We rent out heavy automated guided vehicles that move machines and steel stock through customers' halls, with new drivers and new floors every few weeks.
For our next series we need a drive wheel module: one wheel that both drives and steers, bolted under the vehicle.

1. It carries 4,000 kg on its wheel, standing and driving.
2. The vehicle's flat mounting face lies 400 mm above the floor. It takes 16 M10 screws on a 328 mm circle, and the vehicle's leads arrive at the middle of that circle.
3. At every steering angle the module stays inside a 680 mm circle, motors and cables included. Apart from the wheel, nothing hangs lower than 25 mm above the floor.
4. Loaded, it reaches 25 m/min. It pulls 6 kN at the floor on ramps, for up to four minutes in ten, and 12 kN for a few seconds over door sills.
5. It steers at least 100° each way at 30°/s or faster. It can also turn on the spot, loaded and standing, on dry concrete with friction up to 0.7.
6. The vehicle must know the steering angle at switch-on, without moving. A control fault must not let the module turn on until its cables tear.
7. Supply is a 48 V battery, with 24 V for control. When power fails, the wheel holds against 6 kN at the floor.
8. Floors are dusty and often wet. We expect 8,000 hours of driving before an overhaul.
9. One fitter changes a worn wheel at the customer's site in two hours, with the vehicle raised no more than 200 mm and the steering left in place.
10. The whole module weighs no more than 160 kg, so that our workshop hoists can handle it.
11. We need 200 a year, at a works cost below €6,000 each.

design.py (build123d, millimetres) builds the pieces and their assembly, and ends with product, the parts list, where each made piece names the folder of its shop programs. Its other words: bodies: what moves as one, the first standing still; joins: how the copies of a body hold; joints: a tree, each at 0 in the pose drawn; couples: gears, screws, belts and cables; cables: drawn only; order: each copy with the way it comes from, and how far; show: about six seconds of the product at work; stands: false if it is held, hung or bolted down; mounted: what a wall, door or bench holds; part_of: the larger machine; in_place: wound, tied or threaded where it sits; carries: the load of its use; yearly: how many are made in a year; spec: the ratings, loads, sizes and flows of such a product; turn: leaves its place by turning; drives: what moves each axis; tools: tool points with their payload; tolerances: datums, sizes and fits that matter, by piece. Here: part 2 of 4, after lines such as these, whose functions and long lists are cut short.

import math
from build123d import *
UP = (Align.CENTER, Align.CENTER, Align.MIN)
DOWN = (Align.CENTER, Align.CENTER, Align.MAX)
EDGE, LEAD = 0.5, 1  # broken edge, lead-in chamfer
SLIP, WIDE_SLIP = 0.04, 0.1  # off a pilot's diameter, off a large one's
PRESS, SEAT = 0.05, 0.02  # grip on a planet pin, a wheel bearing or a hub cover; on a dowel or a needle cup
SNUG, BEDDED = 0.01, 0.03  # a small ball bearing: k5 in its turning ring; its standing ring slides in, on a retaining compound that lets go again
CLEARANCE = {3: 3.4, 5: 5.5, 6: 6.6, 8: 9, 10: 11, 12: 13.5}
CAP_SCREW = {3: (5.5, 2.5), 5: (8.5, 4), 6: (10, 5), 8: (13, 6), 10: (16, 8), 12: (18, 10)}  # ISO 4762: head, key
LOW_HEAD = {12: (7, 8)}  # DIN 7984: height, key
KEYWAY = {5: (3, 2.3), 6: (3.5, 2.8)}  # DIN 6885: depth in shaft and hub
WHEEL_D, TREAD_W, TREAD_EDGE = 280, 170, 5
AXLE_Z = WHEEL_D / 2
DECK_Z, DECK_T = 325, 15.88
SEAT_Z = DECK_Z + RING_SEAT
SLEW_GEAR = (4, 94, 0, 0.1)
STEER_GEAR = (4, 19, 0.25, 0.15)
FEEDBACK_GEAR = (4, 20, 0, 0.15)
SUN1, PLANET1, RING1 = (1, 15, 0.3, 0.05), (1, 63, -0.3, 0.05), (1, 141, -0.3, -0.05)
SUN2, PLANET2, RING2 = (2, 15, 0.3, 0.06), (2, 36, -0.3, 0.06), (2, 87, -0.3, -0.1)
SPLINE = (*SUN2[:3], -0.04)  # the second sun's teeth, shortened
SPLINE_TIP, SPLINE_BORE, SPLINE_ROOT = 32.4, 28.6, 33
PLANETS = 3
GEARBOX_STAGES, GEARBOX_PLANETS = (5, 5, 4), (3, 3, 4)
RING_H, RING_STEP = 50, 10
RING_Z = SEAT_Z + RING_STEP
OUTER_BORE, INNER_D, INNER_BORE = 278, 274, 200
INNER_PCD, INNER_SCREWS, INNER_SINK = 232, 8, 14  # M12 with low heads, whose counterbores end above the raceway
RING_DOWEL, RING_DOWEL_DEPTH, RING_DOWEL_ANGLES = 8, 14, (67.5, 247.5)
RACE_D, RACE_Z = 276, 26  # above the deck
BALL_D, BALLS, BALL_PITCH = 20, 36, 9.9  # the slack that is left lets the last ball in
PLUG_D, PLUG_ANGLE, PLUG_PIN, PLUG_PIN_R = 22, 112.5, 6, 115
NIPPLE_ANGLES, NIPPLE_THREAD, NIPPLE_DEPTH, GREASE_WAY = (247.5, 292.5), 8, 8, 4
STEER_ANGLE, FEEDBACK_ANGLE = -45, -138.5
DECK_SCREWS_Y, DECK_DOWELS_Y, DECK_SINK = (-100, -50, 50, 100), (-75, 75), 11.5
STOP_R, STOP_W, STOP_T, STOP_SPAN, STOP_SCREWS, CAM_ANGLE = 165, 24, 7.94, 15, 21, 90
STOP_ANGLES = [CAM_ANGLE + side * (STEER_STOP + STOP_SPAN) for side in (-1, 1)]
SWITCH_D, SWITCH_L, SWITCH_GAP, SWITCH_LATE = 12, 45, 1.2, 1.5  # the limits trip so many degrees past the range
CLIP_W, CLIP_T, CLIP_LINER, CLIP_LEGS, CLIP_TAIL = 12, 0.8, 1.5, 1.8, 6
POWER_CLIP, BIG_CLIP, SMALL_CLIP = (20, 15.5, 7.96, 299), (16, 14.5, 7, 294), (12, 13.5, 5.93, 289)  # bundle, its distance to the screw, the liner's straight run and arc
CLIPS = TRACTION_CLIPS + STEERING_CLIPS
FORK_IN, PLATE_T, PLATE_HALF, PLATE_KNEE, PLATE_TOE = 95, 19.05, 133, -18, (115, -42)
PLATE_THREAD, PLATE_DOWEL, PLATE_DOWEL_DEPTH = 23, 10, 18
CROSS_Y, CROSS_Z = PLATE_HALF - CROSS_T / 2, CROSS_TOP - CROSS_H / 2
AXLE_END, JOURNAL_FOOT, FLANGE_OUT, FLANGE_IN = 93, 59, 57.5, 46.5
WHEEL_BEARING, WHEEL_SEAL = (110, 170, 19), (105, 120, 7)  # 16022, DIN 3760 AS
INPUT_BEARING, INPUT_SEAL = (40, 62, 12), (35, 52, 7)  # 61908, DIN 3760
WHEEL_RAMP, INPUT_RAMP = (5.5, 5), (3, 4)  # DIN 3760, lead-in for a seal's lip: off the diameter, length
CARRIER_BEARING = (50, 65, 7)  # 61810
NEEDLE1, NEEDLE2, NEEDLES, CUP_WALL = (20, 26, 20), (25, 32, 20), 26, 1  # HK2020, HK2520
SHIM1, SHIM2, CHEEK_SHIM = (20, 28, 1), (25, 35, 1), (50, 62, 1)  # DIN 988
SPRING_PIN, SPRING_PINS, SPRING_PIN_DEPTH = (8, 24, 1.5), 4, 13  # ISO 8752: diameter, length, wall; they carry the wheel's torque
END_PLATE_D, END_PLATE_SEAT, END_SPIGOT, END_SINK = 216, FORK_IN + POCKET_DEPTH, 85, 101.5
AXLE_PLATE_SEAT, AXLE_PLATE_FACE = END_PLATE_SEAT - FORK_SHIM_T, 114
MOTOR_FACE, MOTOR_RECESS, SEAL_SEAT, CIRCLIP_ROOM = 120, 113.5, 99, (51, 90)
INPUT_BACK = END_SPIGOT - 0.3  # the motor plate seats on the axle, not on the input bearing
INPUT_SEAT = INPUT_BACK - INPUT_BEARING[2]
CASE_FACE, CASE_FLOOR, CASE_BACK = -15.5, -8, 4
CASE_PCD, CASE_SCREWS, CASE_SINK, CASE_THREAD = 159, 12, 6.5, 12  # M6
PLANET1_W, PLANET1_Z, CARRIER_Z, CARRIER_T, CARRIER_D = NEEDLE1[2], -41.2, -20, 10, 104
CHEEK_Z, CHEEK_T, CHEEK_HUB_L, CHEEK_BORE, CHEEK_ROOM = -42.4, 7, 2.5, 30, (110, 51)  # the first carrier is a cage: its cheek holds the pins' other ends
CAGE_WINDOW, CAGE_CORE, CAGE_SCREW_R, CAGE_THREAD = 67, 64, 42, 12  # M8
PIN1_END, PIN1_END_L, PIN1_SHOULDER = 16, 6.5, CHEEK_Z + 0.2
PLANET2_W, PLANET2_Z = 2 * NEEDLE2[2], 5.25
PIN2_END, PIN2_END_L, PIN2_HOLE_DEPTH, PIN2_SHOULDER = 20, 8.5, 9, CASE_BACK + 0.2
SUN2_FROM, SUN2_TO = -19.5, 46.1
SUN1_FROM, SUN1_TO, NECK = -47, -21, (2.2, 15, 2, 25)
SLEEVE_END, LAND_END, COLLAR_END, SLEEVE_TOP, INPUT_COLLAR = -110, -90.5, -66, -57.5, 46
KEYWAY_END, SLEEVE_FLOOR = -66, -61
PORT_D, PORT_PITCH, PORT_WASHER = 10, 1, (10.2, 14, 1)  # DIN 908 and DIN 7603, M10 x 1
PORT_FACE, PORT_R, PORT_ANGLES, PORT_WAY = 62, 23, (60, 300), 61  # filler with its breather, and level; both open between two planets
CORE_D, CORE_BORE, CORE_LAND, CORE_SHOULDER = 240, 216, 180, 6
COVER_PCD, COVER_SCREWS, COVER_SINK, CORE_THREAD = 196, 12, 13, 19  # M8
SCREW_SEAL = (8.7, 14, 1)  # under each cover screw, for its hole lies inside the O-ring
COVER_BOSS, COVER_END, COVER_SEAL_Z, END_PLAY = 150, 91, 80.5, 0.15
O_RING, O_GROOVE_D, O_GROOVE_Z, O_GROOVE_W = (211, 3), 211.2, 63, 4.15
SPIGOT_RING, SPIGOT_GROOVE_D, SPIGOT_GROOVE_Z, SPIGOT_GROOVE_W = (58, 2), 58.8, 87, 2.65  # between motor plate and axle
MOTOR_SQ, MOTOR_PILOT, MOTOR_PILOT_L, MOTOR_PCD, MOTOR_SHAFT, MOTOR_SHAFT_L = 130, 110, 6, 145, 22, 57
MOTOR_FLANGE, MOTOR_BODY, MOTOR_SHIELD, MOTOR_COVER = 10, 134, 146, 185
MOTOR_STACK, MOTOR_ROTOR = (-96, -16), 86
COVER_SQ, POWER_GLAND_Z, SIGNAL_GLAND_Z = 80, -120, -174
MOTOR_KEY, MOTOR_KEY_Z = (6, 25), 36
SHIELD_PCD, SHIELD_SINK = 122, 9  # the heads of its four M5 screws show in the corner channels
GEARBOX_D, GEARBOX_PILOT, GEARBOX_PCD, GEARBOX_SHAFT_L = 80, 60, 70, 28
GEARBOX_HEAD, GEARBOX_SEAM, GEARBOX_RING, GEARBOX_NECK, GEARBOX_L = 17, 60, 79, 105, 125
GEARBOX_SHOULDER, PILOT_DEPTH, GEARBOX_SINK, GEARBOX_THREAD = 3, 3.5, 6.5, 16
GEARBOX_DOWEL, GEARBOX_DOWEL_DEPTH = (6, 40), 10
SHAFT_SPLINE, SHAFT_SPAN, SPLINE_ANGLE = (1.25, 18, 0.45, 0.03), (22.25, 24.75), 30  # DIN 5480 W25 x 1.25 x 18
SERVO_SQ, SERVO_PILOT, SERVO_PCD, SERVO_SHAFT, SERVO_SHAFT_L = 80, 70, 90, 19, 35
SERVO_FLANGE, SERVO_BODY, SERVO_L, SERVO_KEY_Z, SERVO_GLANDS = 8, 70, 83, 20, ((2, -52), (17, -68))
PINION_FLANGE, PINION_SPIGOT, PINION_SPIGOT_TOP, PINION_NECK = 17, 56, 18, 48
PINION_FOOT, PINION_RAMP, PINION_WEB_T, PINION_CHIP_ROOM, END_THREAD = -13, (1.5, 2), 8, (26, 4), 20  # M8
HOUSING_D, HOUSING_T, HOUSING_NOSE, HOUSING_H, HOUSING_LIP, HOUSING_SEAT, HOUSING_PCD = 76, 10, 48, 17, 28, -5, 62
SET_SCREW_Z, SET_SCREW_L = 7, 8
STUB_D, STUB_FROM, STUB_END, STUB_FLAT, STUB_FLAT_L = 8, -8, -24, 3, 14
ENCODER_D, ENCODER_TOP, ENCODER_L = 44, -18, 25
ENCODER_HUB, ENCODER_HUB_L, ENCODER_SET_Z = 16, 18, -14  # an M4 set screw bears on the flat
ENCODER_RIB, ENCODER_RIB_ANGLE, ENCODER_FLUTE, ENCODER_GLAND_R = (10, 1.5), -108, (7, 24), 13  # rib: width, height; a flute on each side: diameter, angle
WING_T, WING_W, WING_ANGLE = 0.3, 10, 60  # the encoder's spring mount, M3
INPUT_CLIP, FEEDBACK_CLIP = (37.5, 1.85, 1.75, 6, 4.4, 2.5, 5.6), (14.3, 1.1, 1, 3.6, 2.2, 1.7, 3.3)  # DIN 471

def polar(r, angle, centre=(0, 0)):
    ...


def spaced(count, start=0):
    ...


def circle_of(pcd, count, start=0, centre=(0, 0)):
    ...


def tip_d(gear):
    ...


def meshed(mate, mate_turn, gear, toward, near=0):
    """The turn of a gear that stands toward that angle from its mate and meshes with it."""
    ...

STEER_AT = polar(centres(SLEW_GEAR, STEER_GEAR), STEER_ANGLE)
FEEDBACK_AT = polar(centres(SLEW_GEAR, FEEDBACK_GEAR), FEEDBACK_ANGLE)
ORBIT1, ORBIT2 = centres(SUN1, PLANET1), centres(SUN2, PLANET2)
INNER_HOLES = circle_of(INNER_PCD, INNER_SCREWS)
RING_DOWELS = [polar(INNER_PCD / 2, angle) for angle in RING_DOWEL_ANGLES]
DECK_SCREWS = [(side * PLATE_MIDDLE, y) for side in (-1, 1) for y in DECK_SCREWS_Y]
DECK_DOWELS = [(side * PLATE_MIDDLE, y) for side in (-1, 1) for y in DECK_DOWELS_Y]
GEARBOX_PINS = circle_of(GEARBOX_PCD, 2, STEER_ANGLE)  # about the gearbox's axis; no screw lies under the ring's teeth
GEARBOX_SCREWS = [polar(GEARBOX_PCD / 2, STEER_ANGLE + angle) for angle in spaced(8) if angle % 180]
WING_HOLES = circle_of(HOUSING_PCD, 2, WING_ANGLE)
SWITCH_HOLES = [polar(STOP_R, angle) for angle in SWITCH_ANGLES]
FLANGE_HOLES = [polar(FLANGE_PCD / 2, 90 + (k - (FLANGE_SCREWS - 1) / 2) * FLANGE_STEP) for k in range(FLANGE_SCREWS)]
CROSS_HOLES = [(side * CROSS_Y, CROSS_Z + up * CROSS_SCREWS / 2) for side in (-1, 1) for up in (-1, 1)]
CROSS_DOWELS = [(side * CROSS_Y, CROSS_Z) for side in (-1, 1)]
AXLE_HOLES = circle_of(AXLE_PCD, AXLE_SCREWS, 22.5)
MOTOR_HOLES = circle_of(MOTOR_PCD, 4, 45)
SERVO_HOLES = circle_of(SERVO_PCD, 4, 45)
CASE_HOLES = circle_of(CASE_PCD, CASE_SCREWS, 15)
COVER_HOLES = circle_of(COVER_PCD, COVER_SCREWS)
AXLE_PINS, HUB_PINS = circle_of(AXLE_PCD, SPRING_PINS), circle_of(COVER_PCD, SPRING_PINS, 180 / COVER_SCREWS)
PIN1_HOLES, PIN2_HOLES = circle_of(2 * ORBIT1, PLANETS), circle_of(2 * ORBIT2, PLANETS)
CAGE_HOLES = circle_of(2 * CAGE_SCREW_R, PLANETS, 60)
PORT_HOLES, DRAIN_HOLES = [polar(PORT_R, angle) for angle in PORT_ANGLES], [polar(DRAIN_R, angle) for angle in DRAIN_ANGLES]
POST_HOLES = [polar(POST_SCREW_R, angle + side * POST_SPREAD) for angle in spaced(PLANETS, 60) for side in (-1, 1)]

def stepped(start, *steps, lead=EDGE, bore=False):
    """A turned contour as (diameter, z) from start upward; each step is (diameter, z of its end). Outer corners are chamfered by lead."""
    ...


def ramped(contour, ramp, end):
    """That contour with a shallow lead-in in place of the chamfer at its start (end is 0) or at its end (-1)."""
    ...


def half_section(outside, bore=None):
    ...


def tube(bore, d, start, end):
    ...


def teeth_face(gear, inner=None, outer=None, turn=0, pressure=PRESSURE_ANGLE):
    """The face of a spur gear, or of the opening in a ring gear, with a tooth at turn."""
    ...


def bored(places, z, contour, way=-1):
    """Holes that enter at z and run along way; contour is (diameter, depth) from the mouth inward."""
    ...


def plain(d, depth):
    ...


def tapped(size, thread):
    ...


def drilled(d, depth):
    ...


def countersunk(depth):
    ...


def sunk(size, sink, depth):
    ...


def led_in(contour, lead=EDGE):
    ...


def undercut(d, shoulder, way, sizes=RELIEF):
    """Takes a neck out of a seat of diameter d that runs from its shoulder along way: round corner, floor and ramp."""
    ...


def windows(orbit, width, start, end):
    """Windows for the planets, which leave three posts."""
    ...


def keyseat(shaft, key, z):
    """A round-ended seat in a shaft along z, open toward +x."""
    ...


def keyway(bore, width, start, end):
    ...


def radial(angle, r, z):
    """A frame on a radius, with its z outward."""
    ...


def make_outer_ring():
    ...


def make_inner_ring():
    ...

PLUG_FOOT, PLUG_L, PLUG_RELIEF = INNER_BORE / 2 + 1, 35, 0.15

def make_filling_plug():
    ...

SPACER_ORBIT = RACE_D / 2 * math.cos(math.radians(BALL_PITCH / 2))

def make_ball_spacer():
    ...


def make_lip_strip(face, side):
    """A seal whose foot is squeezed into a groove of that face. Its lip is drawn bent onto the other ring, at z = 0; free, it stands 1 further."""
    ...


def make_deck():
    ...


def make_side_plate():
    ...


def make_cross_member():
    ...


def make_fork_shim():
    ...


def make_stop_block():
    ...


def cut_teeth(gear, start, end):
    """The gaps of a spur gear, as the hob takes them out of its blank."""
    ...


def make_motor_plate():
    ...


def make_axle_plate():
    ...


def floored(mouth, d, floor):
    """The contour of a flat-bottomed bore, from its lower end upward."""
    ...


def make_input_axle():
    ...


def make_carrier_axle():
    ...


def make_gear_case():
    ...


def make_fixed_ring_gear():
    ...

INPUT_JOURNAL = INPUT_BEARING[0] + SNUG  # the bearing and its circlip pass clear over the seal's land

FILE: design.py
INPUT_SHAFT_OUTSIDE = ramped(stepped(SLEEVE_END, (INPUT_SEAL[0], LAND_END), (INPUT_JOURNAL, -INPUT_SEAT), (INPUT_COLLAR, COLLAR_END), (INPUT_SEAL[0] - 1, SLEEVE_TOP), (tip_d(SUN1), SUN1_TO)), INPUT_RAMP, 0)
INPUT_SHAFT_BORE = [*floored(SLEEVE_END, MOTOR_SHAFT, SLEEVE_FLOOR), (0, SUN1_TO)]
CHIP_ROOM = MOTOR_SHAFT + 6.5


def make_input_shaft():
    with BuildPart() as shaft:
        revolve(half_section(INPUT_SHAFT_OUTSIDE, INPUT_SHAFT_BORE), Axis.Z)
        undercut(tip_d(SUN1), SLEEVE_TOP, 1, NECK)  # run-out for the hob
        undercut(INPUT_SEAL[0], LAND_END, -1)
        undercut(INPUT_BEARING[0], -INPUT_SEAT, -1)
        cut_teeth(SUN1, SUN1_FROM, SUN1_TO)
        revolve(tube(INPUT_CLIP[0], INPUT_COLLAR, -INPUT_BACK - INPUT_CLIP[1], -INPUT_BACK), Axis.Z, mode=Mode.SUBTRACT)
        revolve(tube(0, CHIP_ROOM, KEYWAY_END, SLEEVE_FLOOR), Axis.Z, mode=Mode.SUBTRACT)  # run-out for the broach
        keyway(MOTOR_SHAFT, MOTOR_KEY[0], SLEEVE_END, KEYWAY_END)
    return shaft.part


def planet_contours(gear, needle, width):
    return stepped(0, (tip_d(gear), width)), stepped(0, (needle[1] - SEAT, width), bore=True)


def make_planet(gear, needle, width):
    with BuildPart() as planet:
        revolve(half_section(*planet_contours(gear, needle, width)), Axis.Z)
        cut_teeth(gear, 0, width)
    return planet.part


def make_first_planet():
    return make_planet(PLANET1, NEEDLE1, PLANET1_W)


def make_second_planet():
    return make_planet(PLANET2, NEEDLE2, PLANET2_W)


FIRST_PIN_OUTSIDE = stepped(PIN1_SHOULDER - PIN1_END_L, (PIN1_END + PRESS, PIN1_SHOULDER), (NEEDLE1[0], CARRIER_Z), (PIN1_END + PRESS, CARRIER_Z + PIN1_END_L))
SECOND_PIN_OUTSIDE = stepped(PIN2_SHOULDER - PIN2_END_L, (PIN2_END + PRESS, PIN2_SHOULDER), (NEEDLE2[0], FLANGE_IN), (PIN2_END + PRESS, FLANGE_IN + PIN2_END_L))


def make_first_planet_pin():
    with BuildPart() as pin:
        revolve(half_section(FIRST_PIN_OUTSIDE), Axis.Z)
        undercut(PIN1_END, PIN1_SHOULDER, -1)
        undercut(PIN1_END, CARRIER_Z, 1)
    return pin.part


def make_second_planet_pin():
    with BuildPart() as pin:
        revolve(half_section(SECOND_PIN_OUTSIDE), Axis.Z)
        undercut(PIN2_END, PIN2_SHOULDER, -1)
        undercut(PIN2_END, FLANGE_IN, 1)
    return pin.part


CARRIER_OUTSIDE = stepped(CHEEK_Z, (CARRIER_D, CARRIER_Z + CARRIER_T), (CARRIER_BEARING[0] + 4, CASE_FLOOR), (CARRIER_BEARING[0] + SNUG, 0))
CARRIER_BORE = stepped(CHEEK_Z, (CAGE_CORE, CARRIER_Z), (SPLINE_BORE, 0), bore=True)
CHEEK_BACK = CHEEK_Z - CHEEK_T
CHEEK_OUTSIDE = stepped(CHEEK_BACK - CHEEK_HUB_L, (CHEEK_SHIM[0] - WIDE_SLIP, CHEEK_BACK), (CARRIER_D, CHEEK_Z))
CHEEK_INSIDE = stepped(CHEEK_BACK - CHEEK_HUB_L, (CHEEK_BORE, CHEEK_Z), bore=True)
SECOND_SUN_OUTSIDE = stepped(SUN2_FROM, (SPLINE_TIP, 0), (tip_d(SUN2), SUN2_TO))


def make_planet_carrier():
    with BuildPart() as carrier:
        revolve(half_section(CARRIER_OUTSIDE, CARRIER_BORE), Axis.Z)
        extrude(teeth_face(SPLINE, SPLINE_BORE - 0.1, SPLINE_ROOT), -CARRIER_Z, dir=(0, 0, -1), mode=Mode.SUBTRACT)
        windows(ORBIT1, CAGE_WINDOW, CHEEK_Z, CARRIER_Z)
        bored(PIN1_HOLES, CARRIER_Z, led_in(plain(PIN1_END, CARRIER_T)), way=1)
        bored(CAGE_HOLES, CHEEK_Z, tapped(8, CAGE_THREAD), way=1)
    return carrier.part


def make_carrier_cheek():
    with BuildPart() as cheek:
        revolve(half_section(CHEEK_OUTSIDE, CHEEK_INSIDE), Axis.Z)
        bored(PIN1_HOLES, CHEEK_Z, led_in(plain(PIN1_END, CHEEK_T)))
        bored(CAGE_HOLES, CHEEK_BACK, countersunk(CHEEK_T), way=1)
    return cheek.part


def make_second_sun():
    with BuildPart() as sun:
        revolve(half_section(SECOND_SUN_OUTSIDE), Axis.Z)
        cut_teeth(SUN2, SUN2_FROM, SUN2_TO)
    return sun.part


# Wheel
CORE_OUTSIDE = [(CORE_D, -TREAD_W / 2), (CORE_D, TREAD_W / 2)]
CORE_INSIDE = stepped(-TREAD_W / 2, (CORE_BORE, -JOURNAL_FOOT), (CORE_LAND, CORE_SHOULDER), (CORE_BORE, TREAD_W / 2), lead=LEAD, bore=True)
COVER_SEAT = JOURNAL_FOOT + WHEEL_BEARING[2] + END_PLAY
COVER_OUTSIDE = stepped(JOURNAL_FOOT, (CORE_BORE + PRESS, TREAD_W / 2), (COVER_BOSS, COVER_END), lead=LEAD)
COVER_BORE = stepped(JOURNAL_FOOT, (WHEEL_BEARING[1] - PRESS, COVER_SEAT), (WHEEL_BEARING[1] - 12, COVER_SEAT + 1), (WHEEL_SEAL[1] - 6, COVER_SEAL_Z), (WHEEL_SEAL[1], COVER_END), bore=True)


def make_wheel_core():
    with BuildPart() as core:
        revolve(half_section(CORE_OUTSIDE, CORE_INSIDE), Axis.Z)
        bored(COVER_HOLES, CORE_SHOULDER, tapped(8, CORE_THREAD))
        bored(COVER_HOLES, -JOURNAL_FOOT, tapped(8, CORE_THREAD), way=1)
        bored(HUB_PINS, CORE_SHOULDER, drilled(SPRING_PIN[0], SPRING_PIN_DEPTH))
    return core.part


TREAD_COMPOUND = "cast polyurethane (urethane rubber AU, ISO 1629), 93 Shore A"  # no other rubber bears 4 t on this size of wheel


def make_tread():  # poured hot round the primed core, and cured on it
    with BuildPart() as tread:
        with BuildSketch(Plane.XZ) as section:
            with Locations((CORE_D / 2, 0)):
                Rectangle((WHEEL_D - CORE_D) / 2, TREAD_W, align=(Align.MIN, Align.CENTER))
            fillet(section.vertices().group_by(Axis.X)[-1], TREAD_EDGE)
        revolve(axis=Axis.Z)
    return tread.part


def make_hub_cover():
    with BuildPart() as cover:
        revolve(half_section(COVER_OUTSIDE, COVER_BORE), Axis.Z)
        revolve(tube(O_GROOVE_D, CORE_D, O_GROOVE_Z, O_GROOVE_Z + O_GROOVE_W), Axis.Z, mode=Mode.SUBTRACT)
        bored(COVER_HOLES, TREAD_W / 2, sunk(8, COVER_SINK, TREAD_W / 2 - JOURNAL_FOOT))
        bored(DRAIN_HOLES, TREAD_W / 2, plain(PORT_D, TREAD_W / 2 - JOURNAL_FOOT))
    return cover.part


# Standard parts
def socket(key, top, depth):
    extrude(Face(Wire.make_polygon([(*polar(key / math.sqrt(3), angle), top) for angle in spaced(6)])), depth, dir=(0, 0, -1), mode=Mode.SUBTRACT)


def make_cap_screw(size, length, low=False):
    head, key = CAP_SCREW[size]
    height, key = LOW_HEAD[size] if low else (size, key)
    with BuildPart() as screw:
        revolve(half_section([(size - 1.2, -length), (size, 0.6 - length), (size, 0), (head, 0), (head, height - 0.1 * size), (head - 0.2 * size, height)]), Axis.Z)
        socket(key, height, 0.55 * height)
    return screw.part


def make_countersunk_screw(size, length):
    with BuildPart() as screw:
        revolve(half_section([(0.8 * size, -length), (size, 0.1 * size - length), (size, -0.62 * size), (2.24 * size, 0)]), Axis.Z)
        socket(5, 0, 0.44 * size)
    return screw.part


def make_set_screw(size, length):
    with BuildPart() as screw:
        revolve(half_section([(0.8 * size, -length), (size, 0.1 * size - length), (size, 0)]), Axis.Z)
        socket(size / 2, 0, size / 2)
    return screw.part


def make_thin_nut():
    with BuildPart() as nut:
        with BuildSketch():
            RegularPolygon(9, 6, major_radius=False)
            Circle(SWITCH_D / 2, mode=Mode.SUBTRACT)
        extrude(amount=6)
    return nut.part


def make_dowel(d, length):
    with BuildPart() as pin:
        revolve(half_section([(0.9 * d, 0), (d + SEAT, 0.2 * d), (d + SEAT, length - EDGE), (d - 2 * EDGE, length)]), Axis.Z)
    return pin.part


def make_spring_pin(d, length, wall):
    """Drawn as its hole closes it; its middle is z = 0."""
    with BuildPart() as pin:
        revolve(half_section(stepped(-length / 2, (d + PRESS, length / 2)), [(d - 2 * wall, -length / 2), (d - 2 * wall, length / 2)]), Axis.Z)
        Box(d, 0.5, length, align=(Align.MIN, Align.CENTER, Align.CENTER), mode=Mode.SUBTRACT)
    return pin.part


def make_key(width, length):
    with BuildPart() as key:
        with BuildSketch():
            SlotOverall(length, width)
        extrude(amount=width)
        chamfer(key.edges().filter_by(Axis.Z, reverse=True), 0.3)
    return key.part


def make_flat_ring(bore, d, thickness):
    with BuildPart() as ring:
        revolve(tube(bore, d, 0, thickness), Axis.Z)
    return ring.part


def make_ball():
    with BuildPart() as ball:
        Sphere(BALL_D / 2)
    return ball.part


def make_o_ring(bore, cord):
    with BuildPart() as ring:
        Torus((bore + cord) / 2, cord / 2)
    return ring.part


def make_inner_race(bore, d, width):
    section, lead = (d - bore) / 2, min(LEAD, width / 14)
    with BuildPart() as race:
        revolve(half_section([(bore + 0.6 * section, 0), (bore + 0.6 * section, width)], stepped(0, (bore, width), lead=lead, bore=True)), Axis.Z)
        with Locations((0, 0, width / 2)):
            Torus((bore + d) / 4, 0.28 * section + 0.05, mode=Mode.SUBTRACT)
    return race.part


def make_outer_race(bore, d, width):
    """The outer ring with its balls."""
    section, lead, pitch = (d - bore) / 2, min(LEAD, width / 14), (bore + d) / 2
    with BuildPart() as race:
        revolve(half_section(stepped(0, (d, width), lead=lead), [(d - 0.6 * section, 0), (d - 0.6 * section, width)]), Axis.Z)
        with Locations((0, 0, width / 2)), PolarLocations(pitch / 2, int(3.6 * pitch / section)):
            Sphere(0.28 * section, rotation=(0, 0, 20))
    return race.part


def make_needle_cup(bore, d, width):
    needle = (d - bore) / 2 - CUP_WALL
    with BuildPart() as cup:
        Cylinder(d / 2, width)
        fillet(cup.edges().filter_by(GeomType.CIRCLE), 0.8 * CUP_WALL)  # drawn and rolled over
        Cylinder(d / 2 - CUP_WALL, width - 2 * CUP_WALL, mode=Mode.SUBTRACT)
        Cylinder(bore / 2 + 0.2 * needle, width, mode=Mode.SUBTRACT)  # the lips keep the cage in
    return cup.part


def make_needles(bore, d, width, count=NEEDLES):
    needle, room = (d - bore) / 2 - CUP_WALL, width - 2 * CUP_WALL
    middle = (bore + needle) / 2
    with BuildPart() as needles:
        Cylinder(middle + 0.25 * needle, room - 0.2)  # the cage
        Cylinder(middle - 0.2 * needle, room, mode=Mode.SUBTRACT)
        with PolarLocations(middle, count):
            Cylinder(needle / 2 - 0.01, room - 0.4 * needle - 0.6)
    return needles.part


def make_shaft_seal(bore, d, width, dust_lip=False, grip=0):
    """A lip that has no garter spring grips by being smaller than its shaft."""
    r, room = bore / 2, (d - bore) / 2
    case = [(0.93, 0), (1, 0.1), (1, 0.9), (0.93, 1), (0.76, 1), (0.72, 0.95), (0.72, 0.28)]
    lip = [(0.3, 0.28), (0.25, 0.42), (0.4, 0.6), (0.4, 0.75), (0.3, 0.95), (0.23, 0.95), (-grip / width, 0.72), (0.2, 0.28), *[(0, 0.06), (0, 0)] * dust_lip, (0.22, 0)]
    with BuildPart() as seal:
        with BuildSketch(Plane.XZ):
            Polygon(*[(r + a * room, b * width) for a, b in case], *[(r + a * width, b * width) for a, b in lip], align=None)
        revolve(axis=Axis.Z)
    return seal.part


def make_circlip(clip, side):
    """Side is 1 on a shaft and -1 in a bore."""
    groove, _, thickness, lug, back, hole, gap = clip
    seat, across = groove / 2, gap / 2 + hole
    with BuildPart() as ring:
        with BuildSketch():
            Circle(seat + max(side, 0) * lug)
            Circle(seat + min(side, 0) * lug, mode=Mode.SUBTRACT)
            Rectangle(2 * across + 2 * hole, groove, align=(Align.CENTER, Align.MAX), mode=Mode.INTERSECT)
            band = [Face(Wire.make_circle(seat)), Pos(0, side * 0.2 * back) * Face(Wire.make_circle(seat + side * 0.8 * back))][::side]
            add(band[1] - band[0])
            Rectangle(gap, groove, align=(Align.CENTER, Align.MAX), mode=Mode.SUBTRACT)
            with Locations(*[(way * across, -math.sqrt((seat + side * lug / 2) ** 2 - across**2)) for way in (-1, 1)]):
                Circle(hole / 2, mode=Mode.SUBTRACT)
        extrude(amount=thickness)
    return ring.part


def hexagon(flats, start, end):
    extrude(Face(Wire.make_polygon([(*polar(flats / math.sqrt(3), angle), start) for angle in spaced(6)])), end - start, dir=(0, 0, 1))


def make_grease_nipple():
    with BuildPart() as nipple:
        Cylinder(NIPPLE_THREAD / 2, 5.5, align=DOWN)
        chamfer(nipple.edges().group_by(Axis.Z)[0], 0.6)
        with BuildSketch():
            RegularPolygon(4.5, 6, major_radius=False, rotation=30)
        extrude(amount=3)
        revolve(half_section([(6, 3), (4.9, 4.4), (4.9, 5.8), (6.5, 6.8), (6.5, 7.9), (3.2, 10.5)]), Axis.Z)
        with Locations((0, 0, 10.5)):
            Cylinder(1, 1, mode=Mode.SUBTRACT)
            with Locations((0, 0, -0.9)):
                Sphere(0.9)  # the ball that closes it
        revolve(tube(0, 2.5, -5.5, 3), Axis.Z, mode=Mode.SUBTRACT)
    return nipple.part


def make_screw_plug(vent=0):
    with BuildPart() as plug:
        revolve(half_section([(PORT_D - 1.4, -8), (PORT_D, -7.3), (PORT_D, 0), (14, 0), (14, 2.5), (13, 3)]), Axis.Z)
        socket(5, 3, 5)
        if vent:
            bored([(0, 0)], 3, plain(vent, 11))
    return plug.part


def clip_drop(size):
    return size[0] / 2 + CLIP_LINER + CLIP_T


def make_clip_band(size):
    drop, screw, end = clip_drop(size), size[1], size[1] + CLIP_TAIL
    r, bend = drop - CLIP_T / 2, 1.5 + CLIP_T / 2  # to the middle of the band: the loop, the upper leg's bend
    leg = CLIP_LEGS - CLIP_T / 2
    fall = math.degrees(math.asin((drop - leg - bend) / (r + bend)))
    knee = polar(r + bend, fall)[0]
    with BuildPart() as band:
        with BuildLine(Plane.XZ) as path:
            Line((end, CLIP_T / 2), (0, CLIP_T / 2))
            CenterArc((0, drop), r, -90, -270 - fall)
            CenterArc((knee, leg + bend), bend, 180 - fall, 90 + fall)
            Line((knee, leg), (end, leg))
        with BuildSketch(Plane(origin=(end, 0, CLIP_T / 2), x_dir=(0, 1, 0), z_dir=(-1, 0, 0))):
            Rectangle(CLIP_W, CLIP_T)
        sweep(path=path.line)
        with Locations((screw, 0)):
            Cylinder(2.65, 10, mode=Mode.SUBTRACT)
        fillet(band.edges().filter_by(Axis.Z).group_by(Axis.X)[-1], 0.4 * CLIP_W)
    return band.part


def make_clip_liner(size):
    drop, run, arc = clip_drop(size), *size[2:]
    with BuildPart() as liner:
        with BuildSketch(Plane.YZ) as channel:  # it grips the band's edges
            with Locations((0, (CLIP_T + CLIP_LINER - 0.8) / 2)):
                Rectangle(CLIP_W + 2.4, CLIP_T + CLIP_LINER + 0.8)
            with Locations((0, CLIP_T / 2)):
                Rectangle(CLIP_W + 0.1, CLIP_T + 0.1, mode=Mode.SUBTRACT)
            with Locations((0, -0.5)):
                Rectangle(CLIP_W - 4, 1.2, mode=Mode.SUBTRACT)
        extrude(amount=run)
        revolve(channel.sketch, axis=Axis((0, 0, drop), (0, 1, 0)), revolution_arc=arc)
        split(bisect_by=Plane.XY)
    return liner.part


def make_gland(cable, flats, height):
    with BuildPart() as gland:
        revolve(half_section([(0.85 * flats, 0), (0.85 * flats, 0.8 * height), (cable + 2, height)]), Axis.Z)
        hexagon(flats, 0, 0.25 * height)
        hexagon(flats, 0.4 * height, 0.7 * height)
        Cylinder(cable / 2, height, align=UP, mode=Mode.SUBTRACT)
    return gland.part


def make_switch():
    with BuildPart() as switch:
        revolve(half_section([(6, -SWITCH_L - 5), (10, -SWITCH_L), (SWITCH_D, -SWITCH_L), (SWITCH_D, -EDGE), (SWITCH_D - 1, 0)]), Axis.Z)
    return switch.part


def make_plug(d, length, cable):
    """A round cable plug: boot, shell, coupling ring, keyed insert and contacts. The cable enters at z = 0 and is potted in the shell."""
    with BuildPart() as plug:
        revolve(half_section([(cable + 3, 0), (0.8 * d, 0.3 * length), (0.8 * d, 0.55 * length), (d, 0.57 * length), (d, 0.85 * length), (0.85 * d, 0.87 * length), (0.85 * d, length)]), Axis.Z)
        with Locations((0, 0, 0.55 * length)), PolarLocations(d / 2 + 0.6, 12, 15):
            Cylinder(1.5, 0.32 * length, align=UP, mode=Mode.SUBTRACT)
        bored([(0, 0)], 0, plain(cable, 0.2 * length), way=1)
        bored([(0, 0)], length, plain(0.62 * d, 9))
        with Locations((0, 0, length - 9)):
            with PolarLocations(0.18 * d, 6):
                Cylinder(0.04 * d, 7, align=UP)
            with Locations((0.3 * d, 0)):
                Box(0.08 * d, 0.08 * d, 8, align=UP)
    return plug.part


def make_power_plug(pole, length, cable):
    """Three dovetailed blade housings, which mate one way only, on a boot. The cable enters at z = 0."""
    boot = length - 3 * pole
    with BuildPart() as plug:
        with BuildSketch():
            RectangleRounded(cable + 3, cable + 3, cable / 2)
        with BuildSketch(Plane.XY.offset(boot)):
            RectangleRounded(3 * pole, pole, 1)
        loft()
        with BuildSketch(Plane.XY.offset(boot)):
            RectangleRounded(3 * pole, pole, 1)
        extrude(amount=length - boot)
        with Locations((0, pole / 6, length)), GridLocations(pole, 0, 3, 1):
            Box(0.75 * pole, 0.4 * pole, pole, align=DOWN, mode=Mode.SUBTRACT)
        bored([(0, 0)], 0, plain(cable, boot / 4), way=1)
    return plug.part


# Traction motor, as bought; its face is z = 0 and its top is +y
def motor_section():
    half = MOTOR_SQ / 2
    side = [(32, -half), (half, -32), (half, 32), (53, 34), (53, half)]
    with BuildSketch() as section:
        Polygon(*side, *[(-x, y) for x, y in side[::-1]], align=None)
        with Locations(*MOTOR_HOLES):  # channels for the flange screws
            Circle(7.5, mode=Mode.SUBTRACT)
    return section.sketch


def make_motor_case():
    with BuildPart() as case:
        with BuildSketch():
            Rectangle(MOTOR_SQ, MOTOR_SQ)
            Circle(82, mode=Mode.INTERSECT)
        extrude(amount=-MOTOR_FLANGE)
        Cylinder((MOTOR_PILOT - SLIP) / 2, MOTOR_PILOT_L, align=UP)
        extrude(Pos(0, 0, -MOTOR_FLANGE) * motor_section(), MOTOR_BODY - MOTOR_FLANGE, dir=(0, 0, -1))
        with BuildSketch(Plane.XY.offset(-MOTOR_FLANGE - 4)):  # cooling ribs
            with GridLocations(MOTOR_SQ, 5, 2, 6), Locations((0, 14)):
                Rectangle(1.6, 2)
            with Locations(*[(side * x, MOTOR_SQ / 2) for side in (-1, 1) for x in (26, 38)]):
                Rectangle(5, 5)
            with Locations(*[(side * MOTOR_SQ / 2, -5) for side in (-1, 1)]):
                Rectangle(3, 3)
        extrude(amount=MOTOR_FLANGE + 8 - MOTOR_BODY, mode=Mode.SUBTRACT)
        revolve(half_section([(120, -MOTOR_BODY), (120, -6), (62, -6), (62, -12), (52, -12), (52, 3), (26, 3), (26, MOTOR_PILOT_L)]), Axis.Z, mode=Mode.SUBTRACT)
        bored(MOTOR_HOLES, 0, plain(CLEARANCE[8], MOTOR_FLANGE))
        with Locations((0, MOTOR_SQ / 2, POWER_GLAND_Z)):
            Cylinder(POWER_CABLE / 2, 14, rotation=(90, 0, 0), mode=Mode.SUBTRACT)
    return case.part


def make_motor_shield():
    head = make_cap_screw(5, 2)
    with BuildPart() as shield:
        extrude(Pos(0, 0, -MOTOR_BODY) * motor_section(), MOTOR_SHIELD - MOTOR_BODY, dir=(0, 0, -1))
        bored([(0, 0)], -MOTOR_BODY, plain(42, MOTOR_SHIELD - MOTOR_BODY))
        bored(circle_of(SHIELD_PCD, 4, 45), -MOTOR_SHIELD, plain(CAP_SCREW[5][0] + 3, SHIELD_SINK), way=1)
        with Locations(*at(Pos(), circle_of(SHIELD_PCD, 4, 45), SHIELD_SINK - MOTOR_SHIELD, over=True)):
            add(head)
    return shield.part


def make_motor_cover():
    half = COVER_SQ / 2
    side = [(20, -half), (half, -18), (half, 23), (33, 25), (33, half)]
    with BuildPart() as cover:
        with BuildSketch(Plane.XY.offset(-MOTOR_SHIELD)) as section:
            Polygon(*side, *[(-x, y) for x, y in side[::-1]], align=None)
            fillet(section.vertices(), 1.5)
        extrude(amount=MOTOR_SHIELD - MOTOR_COVER)
        bored([(0, 0)], -MOTOR_SHIELD, plain(COVER_SQ - 8, MOTOR_COVER - MOTOR_SHIELD - 3))
        with Locations((0, half, SIGNAL_GLAND_Z)):
            Cylinder(SIGNAL_CABLE / 2, 14, rotation=(90, 0, 0), mode=Mode.SUBTRACT)
    return cover.part


def make_gland_plate():
    with BuildPart() as plate:
        with BuildSketch():
            RectangleRounded(34, 28, 2)
            Circle(POWER_CABLE / 2, mode=Mode.SUBTRACT)
        extrude(amount=3)
        with Locations((0, 0, 3)), GridLocations(28, 22, 2, 2):
            Cylinder(2, 1.5, align=UP)
    return plate.part


def make_stator(bore, d, start, end, turns):
    """Laminations with twelve slots and the winding's end turns."""
    with BuildPart() as stator:
        revolve(half_section(stepped(start - turns, (0.93 * d, start), (d, end), (0.93 * d, end + turns)), [(bore + 4, start - turns), (bore + 4, start), (bore, start), (bore, end), (bore + 4, end), (bore + 4, end + turns)]), Axis.Z)
        with Locations((0, 0, start)), PolarLocations(bore / 2, 12):
            Box(3, 2, end - start, align=UP, mode=Mode.SUBTRACT)
    return stator.part


def make_motor_rotor():
    with BuildPart() as rotor:
        revolve(half_section(stepped(-172, (10, -MOTOR_SHIELD), (20, -MOTOR_BODY), (28, -114), (100, -110), (30, MOTOR_STACK[0]), (MOTOR_ROTOR, MOTOR_STACK[1]), (30, -12), (25, MOTOR_PILOT_L), (MOTOR_SHAFT - SLIP / 2, MOTOR_SHAFT_L))), Axis.Z)
        keyseat(MOTOR_SHAFT, MOTOR_KEY, MOTOR_KEY_Z)
    return rotor.part


def make_motor_brake():  # coil body, armature and friction plate round the rotor's disc
    with BuildPart() as brake:
        revolve(half_section([(112, -MOTOR_BODY), (112, -106)], [(46, -MOTOR_BODY), (46, -114.2), (103, -114.2), (103, -109.8), (46, -109.8), (46, -106)]), Axis.Z)
    return brake.part


def make_motor_encoder(d, bore, start, end):
    with BuildPart() as encoder:
        revolve(half_section(stepped(start, (d, end)), [(0, start), (0, start + 2), (bore, start + 2), (bore, end)]), Axis.Z)
    return encoder.part


# Steering gearbox and motor, as bought; their output faces are z = 0
GEARBOX_BORE, STAGES_Z = 66, ((-76.5, -70), (-65, -54), (-48, -26))  # where each stage's planets run


def make_gearbox_head():
    with BuildPart() as head:
        revolve(half_section(stepped(-GEARBOX_HEAD, (GEARBOX_D, 0), (GEARBOX_PILOT - SLIP, 3)), [(52, -GEARBOX_HEAD), (52, -2), (27, -2), (27, 3)]), Axis.Z)
        bored(GEARBOX_SCREWS, 0, plain(6, GEARBOX_THREAD))
        bored(GEARBOX_PINS, 0, led_in(plain(GEARBOX_DOWEL[0], GEARBOX_DOWEL_DEPTH + 1)))
    return head.part


def make_gearbox_ring():
    with BuildPart() as ring:
        revolve(half_section(stepped(-GEARBOX_RING, (GEARBOX_D, -GEARBOX_SEAM), (GEARBOX_D - 1.2, 0.4 - GEARBOX_SEAM), (GEARBOX_D, -GEARBOX_HEAD)), [(GEARBOX_BORE, -GEARBOX_RING), (GEARBOX_BORE, -GEARBOX_HEAD)]), Axis.Z)
    return ring.part


def make_gearbox_adapter():
    with BuildPart() as adapter:
        with BuildSketch(Plane.XY.offset(-GEARBOX_L)):
            Rectangle(SERVO_SQ, SERVO_SQ)
            Circle(53, mode=Mode.INTERSECT)
        extrude(amount=GEARBOX_L - GEARBOX_NECK)
        revolve(half_section([(110, -GEARBOX_NECK - 6), (90, -GEARBOX_NECK)], [(110, -GEARBOX_NECK)]), Axis.Z, mode=Mode.SUBTRACT)  # turned off the corners
        revolve(tube(0, GEARBOX_D - 1, -GEARBOX_NECK, -GEARBOX_RING), Axis.Z)
        bored([(0, 0)], -GEARBOX_L, [(SERVO_PILOT, 0), (SERVO_PILOT, 4), (47, 4), (47, GEARBOX_L - GEARBOX_RING)], way=1)
        bored(SERVO_HOLES, -GEARBOX_L, plain(5, 16), way=1)
        with Locations((0, -10)), Locations(radial(180, 0, -GEARBOX_NECK - 8)):  # inspection port
            Cylinder(5, SERVO_SQ, align=UP, mode=Mode.SUBTRACT)
    return adapter.part


def sun(stage):
    """The diameter of that stage's sun, and where it ends."""
    return GEARBOX_BORE / (GEARBOX_STAGES[stage] - 1), STAGES_Z[stage][1] - END_PLAY


def planet_drums(stage):
    (start, end), d = STAGES_Z[stage], sun(stage)[0]
    with Locations((0, 0, start)), PolarLocations((GEARBOX_BORE + d) / 4, GEARBOX_PLANETS[stage]):
        Cylinder((GEARBOX_BORE - d) / 4 - 0.2, end - start, align=UP)


def make_gearbox_output():
    with BuildPart() as shaft:
        revolve(half_section(stepped(STAGES_Z[2][1], (60, -GEARBOX_HEAD - 2), (32, -GEARBOX_HEAD), (25, -2), (26, 0), (25, GEARBOX_SHOULDER))), Axis.Z)
        planet_drums(2)
        extrude(Pos(0, 0, GEARBOX_SHOULDER) * teeth_face(SHAFT_SPLINE, *SHAFT_SPAN, pressure=SPLINE_ANGLE), GEARBOX_SHAFT_L - GEARBOX_SHOULDER, dir=(0, 0, 1))
        revolve(half_section([(SHAFT_SPAN[1] + 1, GEARBOX_SHAFT_L - 2), (SHAFT_SPAN[1] - 3, GEARBOX_SHAFT_L)], [(SHAFT_SPAN[1] + 1, GEARBOX_SHAFT_L)]), Axis.Z, mode=Mode.SUBTRACT)
        bored([(0, 0)], GEARBOX_SHAFT_L, tapped(8, END_THREAD))
    return shaft.part


def make_gearbox_carrier(stage):
    with BuildPart() as carrier:
        revolve(half_section(stepped(STAGES_Z[stage][1], (60, STAGES_Z[stage + 1][0] - 1), sun(stage + 1))), Axis.Z)
        planet_drums(stage)
    return carrier.part


def make_gearbox_input():
    with BuildPart() as hub:
        revolve(half_section(stepped(5 - GEARBOX_L, (36, -GEARBOX_RING - 9), (30, -GEARBOX_RING), (31.8, -GEARBOX_RING + 2), sun(0))), Axis.Z)
        bored([(0, 0)], -GEARBOX_L, plain(SERVO_SHAFT, SERVO_SHAFT_L + 1), way=1)
        keyway(SERVO_SHAFT, MOTOR_KEY[0], -GEARBOX_L, SERVO_SHAFT_L - GEARBOX_L)
    return hub.part


def servo_section():
    with BuildSketch() as section:
        Rectangle(SERVO_SQ, SERVO_SQ)
        with GridLocations(SERVO_SQ, SERVO_SQ, 2, 2):
            RectangleRounded(28, 28, 6, mode=Mode.SUBTRACT)
        chamfer([v for v in section.vertices() if max(abs(v.X), abs(v.Y)) > SERVO_SQ / 2 - 0.1], 2)
    return section.sketch


def make_servo_case():
    with BuildPart() as case:
        with BuildSketch():
            Rectangle(SERVO_SQ, SERVO_SQ)
            Circle(52, mode=Mode.INTERSECT)
        extrude(amount=-SERVO_FLANGE)
        Cylinder((SERVO_PILOT - SLIP) / 2, 3, align=UP)
        extrude(Pos(0, 0, -SERVO_FLANGE) * servo_section(), SERVO_BODY - SERVO_FLANGE, dir=(0, 0, -1))
        revolve(half_section([(32, -SERVO_BODY), (32, -61), (70, -61), (70, -9), (37, -9), (37, 0), (21, 0), (21, 3)]), Axis.Z, mode=Mode.SUBTRACT)
        bored(SERVO_HOLES, 0, plain(CLEARANCE[5], SERVO_FLANGE))
    return case.part


def make_servo_cap():
    with BuildPart() as cap:
        extrude(Pos(0, 0, -SERVO_BODY) * servo_section(), SERVO_L - SERVO_BODY, dir=(0, 0, -1))
        chamfer(cap.edges().group_by(Axis.Z)[-1], 0.6)
        bored([(0, 0)], -SERVO_BODY, plain(60, SERVO_L - SERVO_BODY - 2))
    return cap.part


def make_servo_rotor():
    with BuildPart() as rotor:
        revolve(half_section(stepped(-77, (8, -SERVO_BODY), (15, -61), (19, -55), (43, -15), (24, -9), (20, 2), (SERVO_SHAFT - SLIP / 2, SERVO_SHAFT_L))), Axis.Z)
        keyseat(SERVO_SHAFT, MOTOR_KEY, SERVO_KEY_Z)
    return rotor.part


def make_encoder_body():
    foot = ENCODER_TOP - ENCODER_L
    with BuildPart() as body:
        revolve(half_section([(ENCODER_D - 2, foot), (ENCODER_D, foot + 1), (ENCODER_D, ENCODER_TOP)]), Axis.Z)
        with Locations(radial(ENCODER_RIB_ANGLE, ENCODER_D / 2 + ENCODER_RIB[1], foot)):  # the lead's way to the gland
            Box(ENCODER_L, ENCODER_RIB[0], ENCODER_RIB[0], align=(Align.MIN, Align.CENTER, Align.MAX))
        bored([polar(ENCODER_D / 2, ENCODER_RIB_ANGLE + side * ENCODER_FLUTE[1]) for side in (-1, 1)], ENCODER_TOP, plain(ENCODER_FLUTE[0], ENCODER_L))
        bored([(0, 0)], ENCODER_TOP, plain(ENCODER_HUB + 0.1, ENCODER_TOP + HOUSING_T + ENCODER_HUB_L + 1))
    return body.part


def make_encoder_spring():  # stiff in turning, it lets the encoder follow its shaft every other way
    knee, top = ENCODER_D / 2 + 3, -HOUSING_T
    with BuildPart() as spring:
        with BuildSketch(Plane.XZ.rotated((0, 0, WING_ANGLE))):
            wing = [(knee + WING_T, ENCODER_TOP), (knee + WING_T, top - WING_T), (HOUSING_PCD / 2 + 5, top - WING_T), (HOUSING_PCD / 2 + 5, top), (knee, top), (knee, ENCODER_TOP + WING_T)]
            Polygon(*wing, *[(-r, z) for r, z in wing[::-1]], align=None)
        extrude(amount=WING_W / 2, both=True)
        revolve(tube(0, ENCODER_D - 8, ENCODER_TOP, ENCODER_TOP + WING_T), Axis.Z)
        bored([(0, 0)], top, plain(ENCODER_HUB + 8, top - ENCODER_TOP))
        bored(WING_HOLES, top, plain(CLEARANCE[3], WING_T))
    return spring.part

def make_encoder_hub():
    top = -HOUSING_T - EDGE
    with BuildPart() as hub:
        revolve(tube(0, ENCODER_HUB, top - ENCODER_HUB_L, top), Axis.Z)
        bored([(0, 0)], top, led_in(plain(STUB_D, ENCODER_HUB_L - 2)))
        with Locations(radial(0, 0, ENCODER_SET_Z)):
            Cylinder(2, ENCODER_HUB, align=UP, mode=Mode.SUBTRACT)
    return hub.part


# Cables and plugs
POWER_CABLE, SERVO_CABLE, SIGNAL_CABLE, LEAD_CABLE = 20, 9, 7, 4
BIG_GLAND, SERVO_GLAND, SMALL_GLAND, LEAD_GLAND = (POWER_CABLE, 26, 15), (SERVO_CABLE, 17, 16), (SIGNAL_CABLE, 14, 17), (LEAD_CABLE, 12, 17)
POWER_PLUG, SERVO_PLUG, SIGNAL_PLUG, SENSOR_PLUG = (22.2, 90, POWER_CABLE), (7.9, 40, SERVO_CABLE), (30, 50, SIGNAL_CABLE), (22, 40, 2.5 * LEAD_CABLE)
POWER_RUN_Z, RUN_Z, SMALL_RUN_Z = (DECK_Z - clip_drop(size) for size in (POWER_CLIP, BIG_CLIP, SMALL_CLIP))
GLAND_Y = STEER_AT[1] + SERVO_SQ / 2
COIL, COIL_R, COIL_TURNS, COIL_START = Pos(19, -22, 388) * Rot(0, 0, -20) * Rot(12, 0, 0), 44, 2, 250
TIE_BUNDLE, TIE_W, TIE_T, TIE_HEAD, TIE_TAIL, TIES = 16, 3.6, 1.2, (6.4, 6.2, 4.6), 24, ((72, 50), (145, 46))  # angle and radius on the coil
POWER_X, SIGNAL_X = -MOTOR_FACE + POWER_GLAND_Z, -MOTOR_FACE + SIGNAL_GLAND_Z
(SERVO_POWER_X, SERVO_POWER_Z), (SERVO_SIGNAL_X, SERVO_SIGNAL_Z) = [(STEER_AT[0] + x, DECK_Z - PINION_FLANGE - GEARBOX_L + z) for x, z in SERVO_GLANDS]
ENCODER_GLAND = polar(ENCODER_GLAND_R, ENCODER_RIB_ANGLE, FEEDBACK_AT)
SWITCH_TOP = RING_Z - STOP_T - SWITCH_GAP

# The corners of each cable's way, from its gland to its plug in the ring's bore
TRACTION_POWER = [(POWER_X, 0, AXLE_Z + MOTOR_SQ / 2 - 3), (POWER_X, 0, 246), (-186, -12, POWER_RUN_Z), (-59, -12, POWER_RUN_Z), (4, -6, 341)]
TRACTION_SIGNAL = [(SIGNAL_X, 0, AXLE_Z + COVER_SQ / 2 - 3), (SIGNAL_X, 0, 217), (-232, 20, 234), (-175, 18.5, SMALL_RUN_Z), (-47, 18.5, SMALL_RUN_Z), (12, 54, 344), (11, 62, 410), (-38, 67, 406), (-54, 19, 348), (-60, 3, 366)]
STEERING_POWER = [(SERVO_POWER_X, GLAND_Y, SERVO_POWER_Z), (SERVO_POWER_X, GLAND_Y + 46, SERVO_POWER_Z), (SERVO_POWER_X, GLAND_Y + 46, 250), (182, -3.5, RUN_Z), (16, -3.5, RUN_Z), (-34, 33, 376), (-41, -35, 376), (4, -40, 376)]
STEERING_SIGNAL = [(SERVO_SIGNAL_X, GLAND_Y, SERVO_SIGNAL_Z), (SERVO_SIGNAL_X, GLAND_Y + 40, SERVO_SIGNAL_Z), (SERVO_SIGNAL_X, GLAND_Y + 40, 245), (192, 4.5, RUN_Z), (-4, 4.5, RUN_Z), (-21, -32, 321), (-21, -83, 370), (19, -69, 364)]
LEADS = [
    [(*ENCODER_GLAND, DECK_Z + ENCODER_TOP - ENCODER_L), (*ENCODER_GLAND, 250), (-145, -125, 258), (-160, 13, 272), (-160, 13, SMALL_RUN_Z - 2), (-42, 13, SMALL_RUN_Z - 2), (-17, 29, 325), (-35, -15, 354)],
    [(*SWITCH_HOLES[1], SWITCH_TOP - SWITCH_L - 5), (*SWITCH_HOLES[1], 272), (-166, 13, 280), (-166, 13, SMALL_RUN_Z + 2), (-50, 13, SMALL_RUN_Z + 2), (-26, 27, 332), (-39, -15, 359)],
    [(*SWITCH_HOLES[0], SWITCH_TOP - SWITCH_L - 5), (*SWITCH_HOLES[0], 272), (165, 1.5, 278), (165, 1.5, RUN_Z - 5.5), (-16, 1.5, RUN_Z - 5.5), (-33, -28, 315), (-34, -30, 349)],
    [(*SWITCH_HOLES[2], SWITCH_TOP - SWITCH_L - 5), (*SWITCH_HOLES[2], 272), (135, 165, 280), (172, 1.5, RUN_Z + 5.5), (44, 1.5, RUN_Z + 5.5), (15, 35, 345), (-20, -17, 350)],
]
SENSOR_END = [(-32, -20, 386), (-40, -38, 381)]


def coiled(k):
    """The spare length of lead k, wound up in the ring's bore."""
    corners = [Pos(*polar(COIL_R + LEAD_CABLE * (k % 2 + n / 4), COIL_START + 45 * n), LEAD_CABLE * (k // 2)) for n in range(8 * COIL_TURNS - 2)]
    return [tuple((COIL * corner).position) for corner in corners]


def make_cable_tie(tail=1):
    r = TIE_BUNDLE / 2
    with BuildPart() as tie:
        with BuildSketch(Plane.XZ):
            Circle(r + TIE_T)
            Rectangle(r + TIE_T, r + TIE_T, align=Align.MAX)
            Circle(r, mode=Mode.SUBTRACT)
            Rectangle(r, r, align=Align.MAX, mode=Mode.SUBTRACT)
        extrude(amount=TIE_W / 2, both=True)
        with Locations((-r - TIE_T / 2, 0, -r)):
            Box(*TIE_HEAD, align=DOWN)
        with Locations((-r - TIE_T / 2, 0, -r - TIE_HEAD[2])):
            Box(TIE_T, TIE_W, tail, align=DOWN)
    return tie.part


def cable(d, finish, corners, plug):
    """Straight runs between the corners, joined by bends of a little over three diameters' radius; it ends half way into its plug."""
    points = [Vector(c) for c in corners]
    ways = [(b - a).normalized() for a, b in zip(points, points[1:])]
    through = [(points[0], ways[0])]
    for before, corner, after, a, b in zip(points, points[1:], points[2:], ways, ways[1:]):
        turn = math.radians(a.get_angle(b)) / 2
        reach = max(3.05 * d * math.tan(turn), 0.45 * min((corner - before).length, (after - corner).length) * (d == LEAD_CABLE and turn < 0.45))
        middle = corner + (b - a).normalized() * reach * math.tan(turn / 2)
        through += [(corner - a * reach, a), *[(middle, (a + b).normalized())] * (turn > 0.45), (corner + b * reach, b)]
    through.append((points[-1] + ways[-1] * plug[1] / 2, ways[-1]))
    return {"d": d, "finish": finish, "through": [["steering", list(point), list(way)] for point, way in through]}


def at_end(corners, roll=0):
    """A plug's place; it lies flat, or is rolled so far about its cable."""
    way = Vector(corners[-1]) - Vector(corners[-2])
    return Plane(corners[-1], x_dir=Vector(0, 0, 1).cross(way), z_dir=way).location * Rot(0, 0, roll)


# Places
HUB = Location(Plane((0, 0, AXLE_Z), (0, 1, 0), (1, 0, 0)))
OVER = Rot(0, 180, 0)
HUB_SIDES = (HUB * OVER, HUB)  # the motor's side, the far side
DECK, BEARING = Pos(0, 0, DECK_Z), Pos(0, 0, SEAT_Z)
MOTOR = HUB * Pos(0, 0, -MOTOR_FACE)
STEERING, FEEDBACK = DECK * Pos(STEER_AT), DECK * Pos(FEEDBACK_AT)
GEARBOX = STEERING * Pos(0, 0, -PINION_FLANGE)
SERVO = GEARBOX * Pos(0, 0, -GEARBOX_L)
PINION = STEERING * Rot(0, 0, meshed(SLEW_GEAR, 0, STEER_GEAR, STEER_ANGLE, near=-30))
FEEDBACK_SHAFT = FEEDBACK * Rot(0, 0, meshed(SLEW_GEAR, 0, FEEDBACK_GEAR, FEEDBACK_ANGLE, near=150))
FIRST_PINS = [HUB * Rot(0, 0, angle) * Pos(ORBIT1, 0) for angle in spaced(PLANETS)]
SECOND_PINS = [HUB * Rot(0, 0, angle) * Pos(ORBIT2, 0) for angle in spaced(PLANETS)]
STOPS = [DECK * Rot(0, 0, angle) * Pos(STOP_R, 0, DECK_T) for angle in STOP_ANGLES]
CAM = Pos(0, 0, RING_Z) * Rot(0, 0, CAM_ANGLE) * Pos(STOP_R, 0) * Rot(180, 0, 0)
MESH_COVERS = [DECK * Rot(0, 0, angle) * Pos(0, 0, DECK_T) for angle in (STEER_ANGLE, FEEDBACK_ANGLE)]
SPACER_TURNS = [180 + (k - (BALLS - 1) / 2) * BALL_PITCH for k in range(BALLS)]  # from the filling hole
BALL_TURNS = [0] + [turn + BALL_PITCH / 2 for turn in SPACER_TURNS[:-1]]
CLIP_PLACES = [DECK * Pos(x, y) * Rot(0, 0, 90 * side) * Rot(180, 0, 0) for x, y, side, _ in CLIPS]
MOTOR_TOP = Plane((0, 0, 0), (1, 0, 0), (0, 1, 0)).location


def at(frame, places, z=0, over=False):
    return [frame * Pos(x, y, z) * Rot(180 * over, 0, 0) for x, y in places]


def up(z):
    return Pos(0, 0, z)


def keyed(shaft, key, z):
    return Plane((shaft / 2 - KEYWAY[key[0]][0], 0, z), (0, 0, 1), (1, 0, 0)).location


def set_on(shaft, key, z):
    return radial(0, shaft / 2 - KEYWAY[key[0]][0] + key[0] + SET_SCREW_L, z + SET_SCREW_Z).location


if __name__ == "__main__":
    ball, spacer, cover, side_plate, stop_block = make_ball(), make_ball_spacer(), make_hub_cover(), make_side_plate(), make_stop_block()
    first_planet, second_planet, cross_member = make_first_planet(), make_second_planet(), make_cross_member()
    m3x6, m5x10, m5x20, m6x40, m6x45 = (make_cap_screw(*size) for size in ((3, 6), (5, 10), (5, 20), (6, 40), (6, 45)))
    m8x30, m8x80, m12x50 = make_cap_screw(8, 30), make_cap_screw(8, 80), make_cap_screw(12, 50, low=True)
    m10x20, m10x25, m10x30, m10x35 = (make_cap_screw(10, length) for length in (20, 25, 30, 35))
    m8x16, small_gland, motor_key = make_countersunk_screw(8, 16), make_gland(*SMALL_GLAND), make_key(*MOTOR_KEY)
    wheel_inner, wheel_outer = make_inner_race(*WHEEL_BEARING), make_outer_race(*WHEEL_BEARING)
    spring_pin, screw_seal = make_spring_pin(*SPRING_PIN), make_flat_ring(*SCREW_SEAL)
    port_washer, screw_plug, dowel_8x24 = make_flat_ring(*PORT_WASHER), make_screw_plug(), make_dowel(RING_DOWEL, 24)
    ports = at(HUB, PORT_HOLES, PORT_FACE) + [place for side in HUB_SIDES for place in at(side, DRAIN_HOLES, TREAD_W / 2)]
    ties = [COIL * Rot(0, 0, angle) * Pos(r, 0, LEAD_CABLE / 2) for angle, r in TIES]
    assembly = Compound(children=[
        up(RING_Z) * make_outer_ring(),  # Outer ring-1
        BEARING * make_inner_ring(),  # Inner ring-1
        *[BEARING * Pos(*polar(RACE_D / 2, PLUG_ANGLE + turn), RACE_Z) * ball for turn in BALL_TURNS],  # Slewing ball
        *[BEARING * Rot(0, 0, PLUG_ANGLE + turn) * Pos(SPACER_ORBIT, 0, RACE_Z) * Rot(90, 0, 0) * spacer for turn in SPACER_TURNS],  # Ball spacer
        BEARING * radial(PLUG_ANGLE, PLUG_FOOT, RACE_Z).location * make_filling_plug(),  # Filling plug-1
        BEARING * Pos(*polar(PLUG_PIN_R, PLUG_ANGLE), RACE_Z) * make_spring_pin(PLUG_PIN, 40, 1.2),  # Plug pin-1
        BEARING * up(RING_H) * make_lip_strip(OUTER_BORE, -1),  # Upper slewing seal-1
        up(RING_Z) * OVER * make_lip_strip(INNER_D, 1),  # Lower slewing seal-1
        *[BEARING * radial(angle, INNER_BORE / 2 - 0.15, RACE_Z).location * OVER * make_grease_nipple() for angle in NIPPLE_ANGLES],  # Grease nipple
        *[place * m12x50 for place in at(BEARING, INNER_HOLES, RING_H - INNER_SINK)],  # Ring screw
        *[place * dowel_8x24 for place in at(BEARING, RING_DOWELS, -12)],  # Ring dowel
        CAM * stop_block,  # Trip cam-1
        *[place * stop_block for place in STOPS],  # Stop block
        *[place * Pos(0, side * STOP_SCREWS / 2, STOP_T - 0.04) * m8x16 for place in (CAM, *STOPS) for side in (-1, 1)],  # Stop screw, thread lock
        DECK * make_deck(),  # Deck-1
        *[side * up(FORK_IN) * side_plate for side in HUB_SIDES],  # Side plate
        *[Pos(0, side * CROSS_Y, AXLE_Z + CROSS_Z) * Rot(90, 0, 0) * cross_member for side in (-1, 1)],  # Cross member
        *[place * m10x35 for side in HUB_SIDES for place in at(side, CROSS_HOLES, FORK_IN + PLATE_T)],  # Cross screw
        *[place * dowel_8x24 for side in HUB_SIDES for place in at(side, CROSS_DOWELS, FORK_IN + 12, over=True)],  # Cross dowel
        *[place * m10x25 for place in at(DECK, DECK_SCREWS, DECK_T - DECK_SINK)],  # Deck screw, thread lock
        *[place * make_dowel(PLATE_DOWEL, 30) for place in at(DECK, DECK_DOWELS, -16)],  # Deck dowel
        HUB * OVER * make_motor_plate(),  # Motor plate-1
        HUB * make_axle_plate(),  # Axle plate-1
        HUB * up(AXLE_PLATE_SEAT) * make_fork_shim(),  # Fork shim-1
        *[place * m10x20 for side in HUB_SIDES for place in at(side, FLANGE_HOLES, FORK_IN + PLATE_T)],  # Flange screw, thread lock
        *[place * m10x25 for side in HUB_SIDES for place in at(side, AXLE_HOLES, END_SINK)],  # Axle screw, thread lock
        *[place * spring_pin for side in HUB_SIDES for place in at(side, AXLE_PINS, AXLE_END)],  # Axle pin
        HUB * OVER * up(SPIGOT_GROOVE_Z + SPIGOT_GROOVE_W / 2) * make_o_ring(*SPIGOT_RING),  # Spigot O-ring-1
        HUB * OVER * make_input_axle(),  # Input axle-1
        HUB * make_carrier_axle(),  # Carrier axle-1
        HUB * make_gear_case(),  # Gear case-1
        HUB * make_fixed_ring_gear(),  # Fixed ring gear-1
        *[place * m10x30 for place in at(HUB, POST_HOLES, CASE_FLOOR, over=True)],  # Post screw, thread lock
        *[place * m6x45 for place in at(HUB * OVER, CASE_HOLES, FLANGE_OUT - CASE_SINK)],  # Case screw
        *[place * port_washer for place in ports],  # Filler washer
        ports[0] * up(PORT_WASHER[2]) * make_screw_plug(vent=3),  # Filler plug-1
        ports[1] * up(PORT_WASHER[2]) * screw_plug,  # Level plug-1
        *[place * up(PORT_WASHER[2]) * screw_plug for place in ports[2:]],  # Drain plug
        HUB * make_input_shaft(),  # Input shaft-1
        HUB * up(-INPUT_BACK) * make_inner_race(*INPUT_BEARING),  # Input bearing inner-1
        HUB * up(-INPUT_BACK) * make_outer_race(*INPUT_BEARING),  # Input bearing outer-1
        HUB * OVER * up(INPUT_BACK) * make_circlip(INPUT_CLIP, 1),  # Input circlip-1
        HUB * up(-SEAL_SEAT - INPUT_SEAL[2]) * make_shaft_seal(*INPUT_SEAL),  # Input seal-1
        HUB * make_planet_carrier(),  # Planet carrier-1
        HUB * make_carrier_cheek(),  # Carrier cheek-1
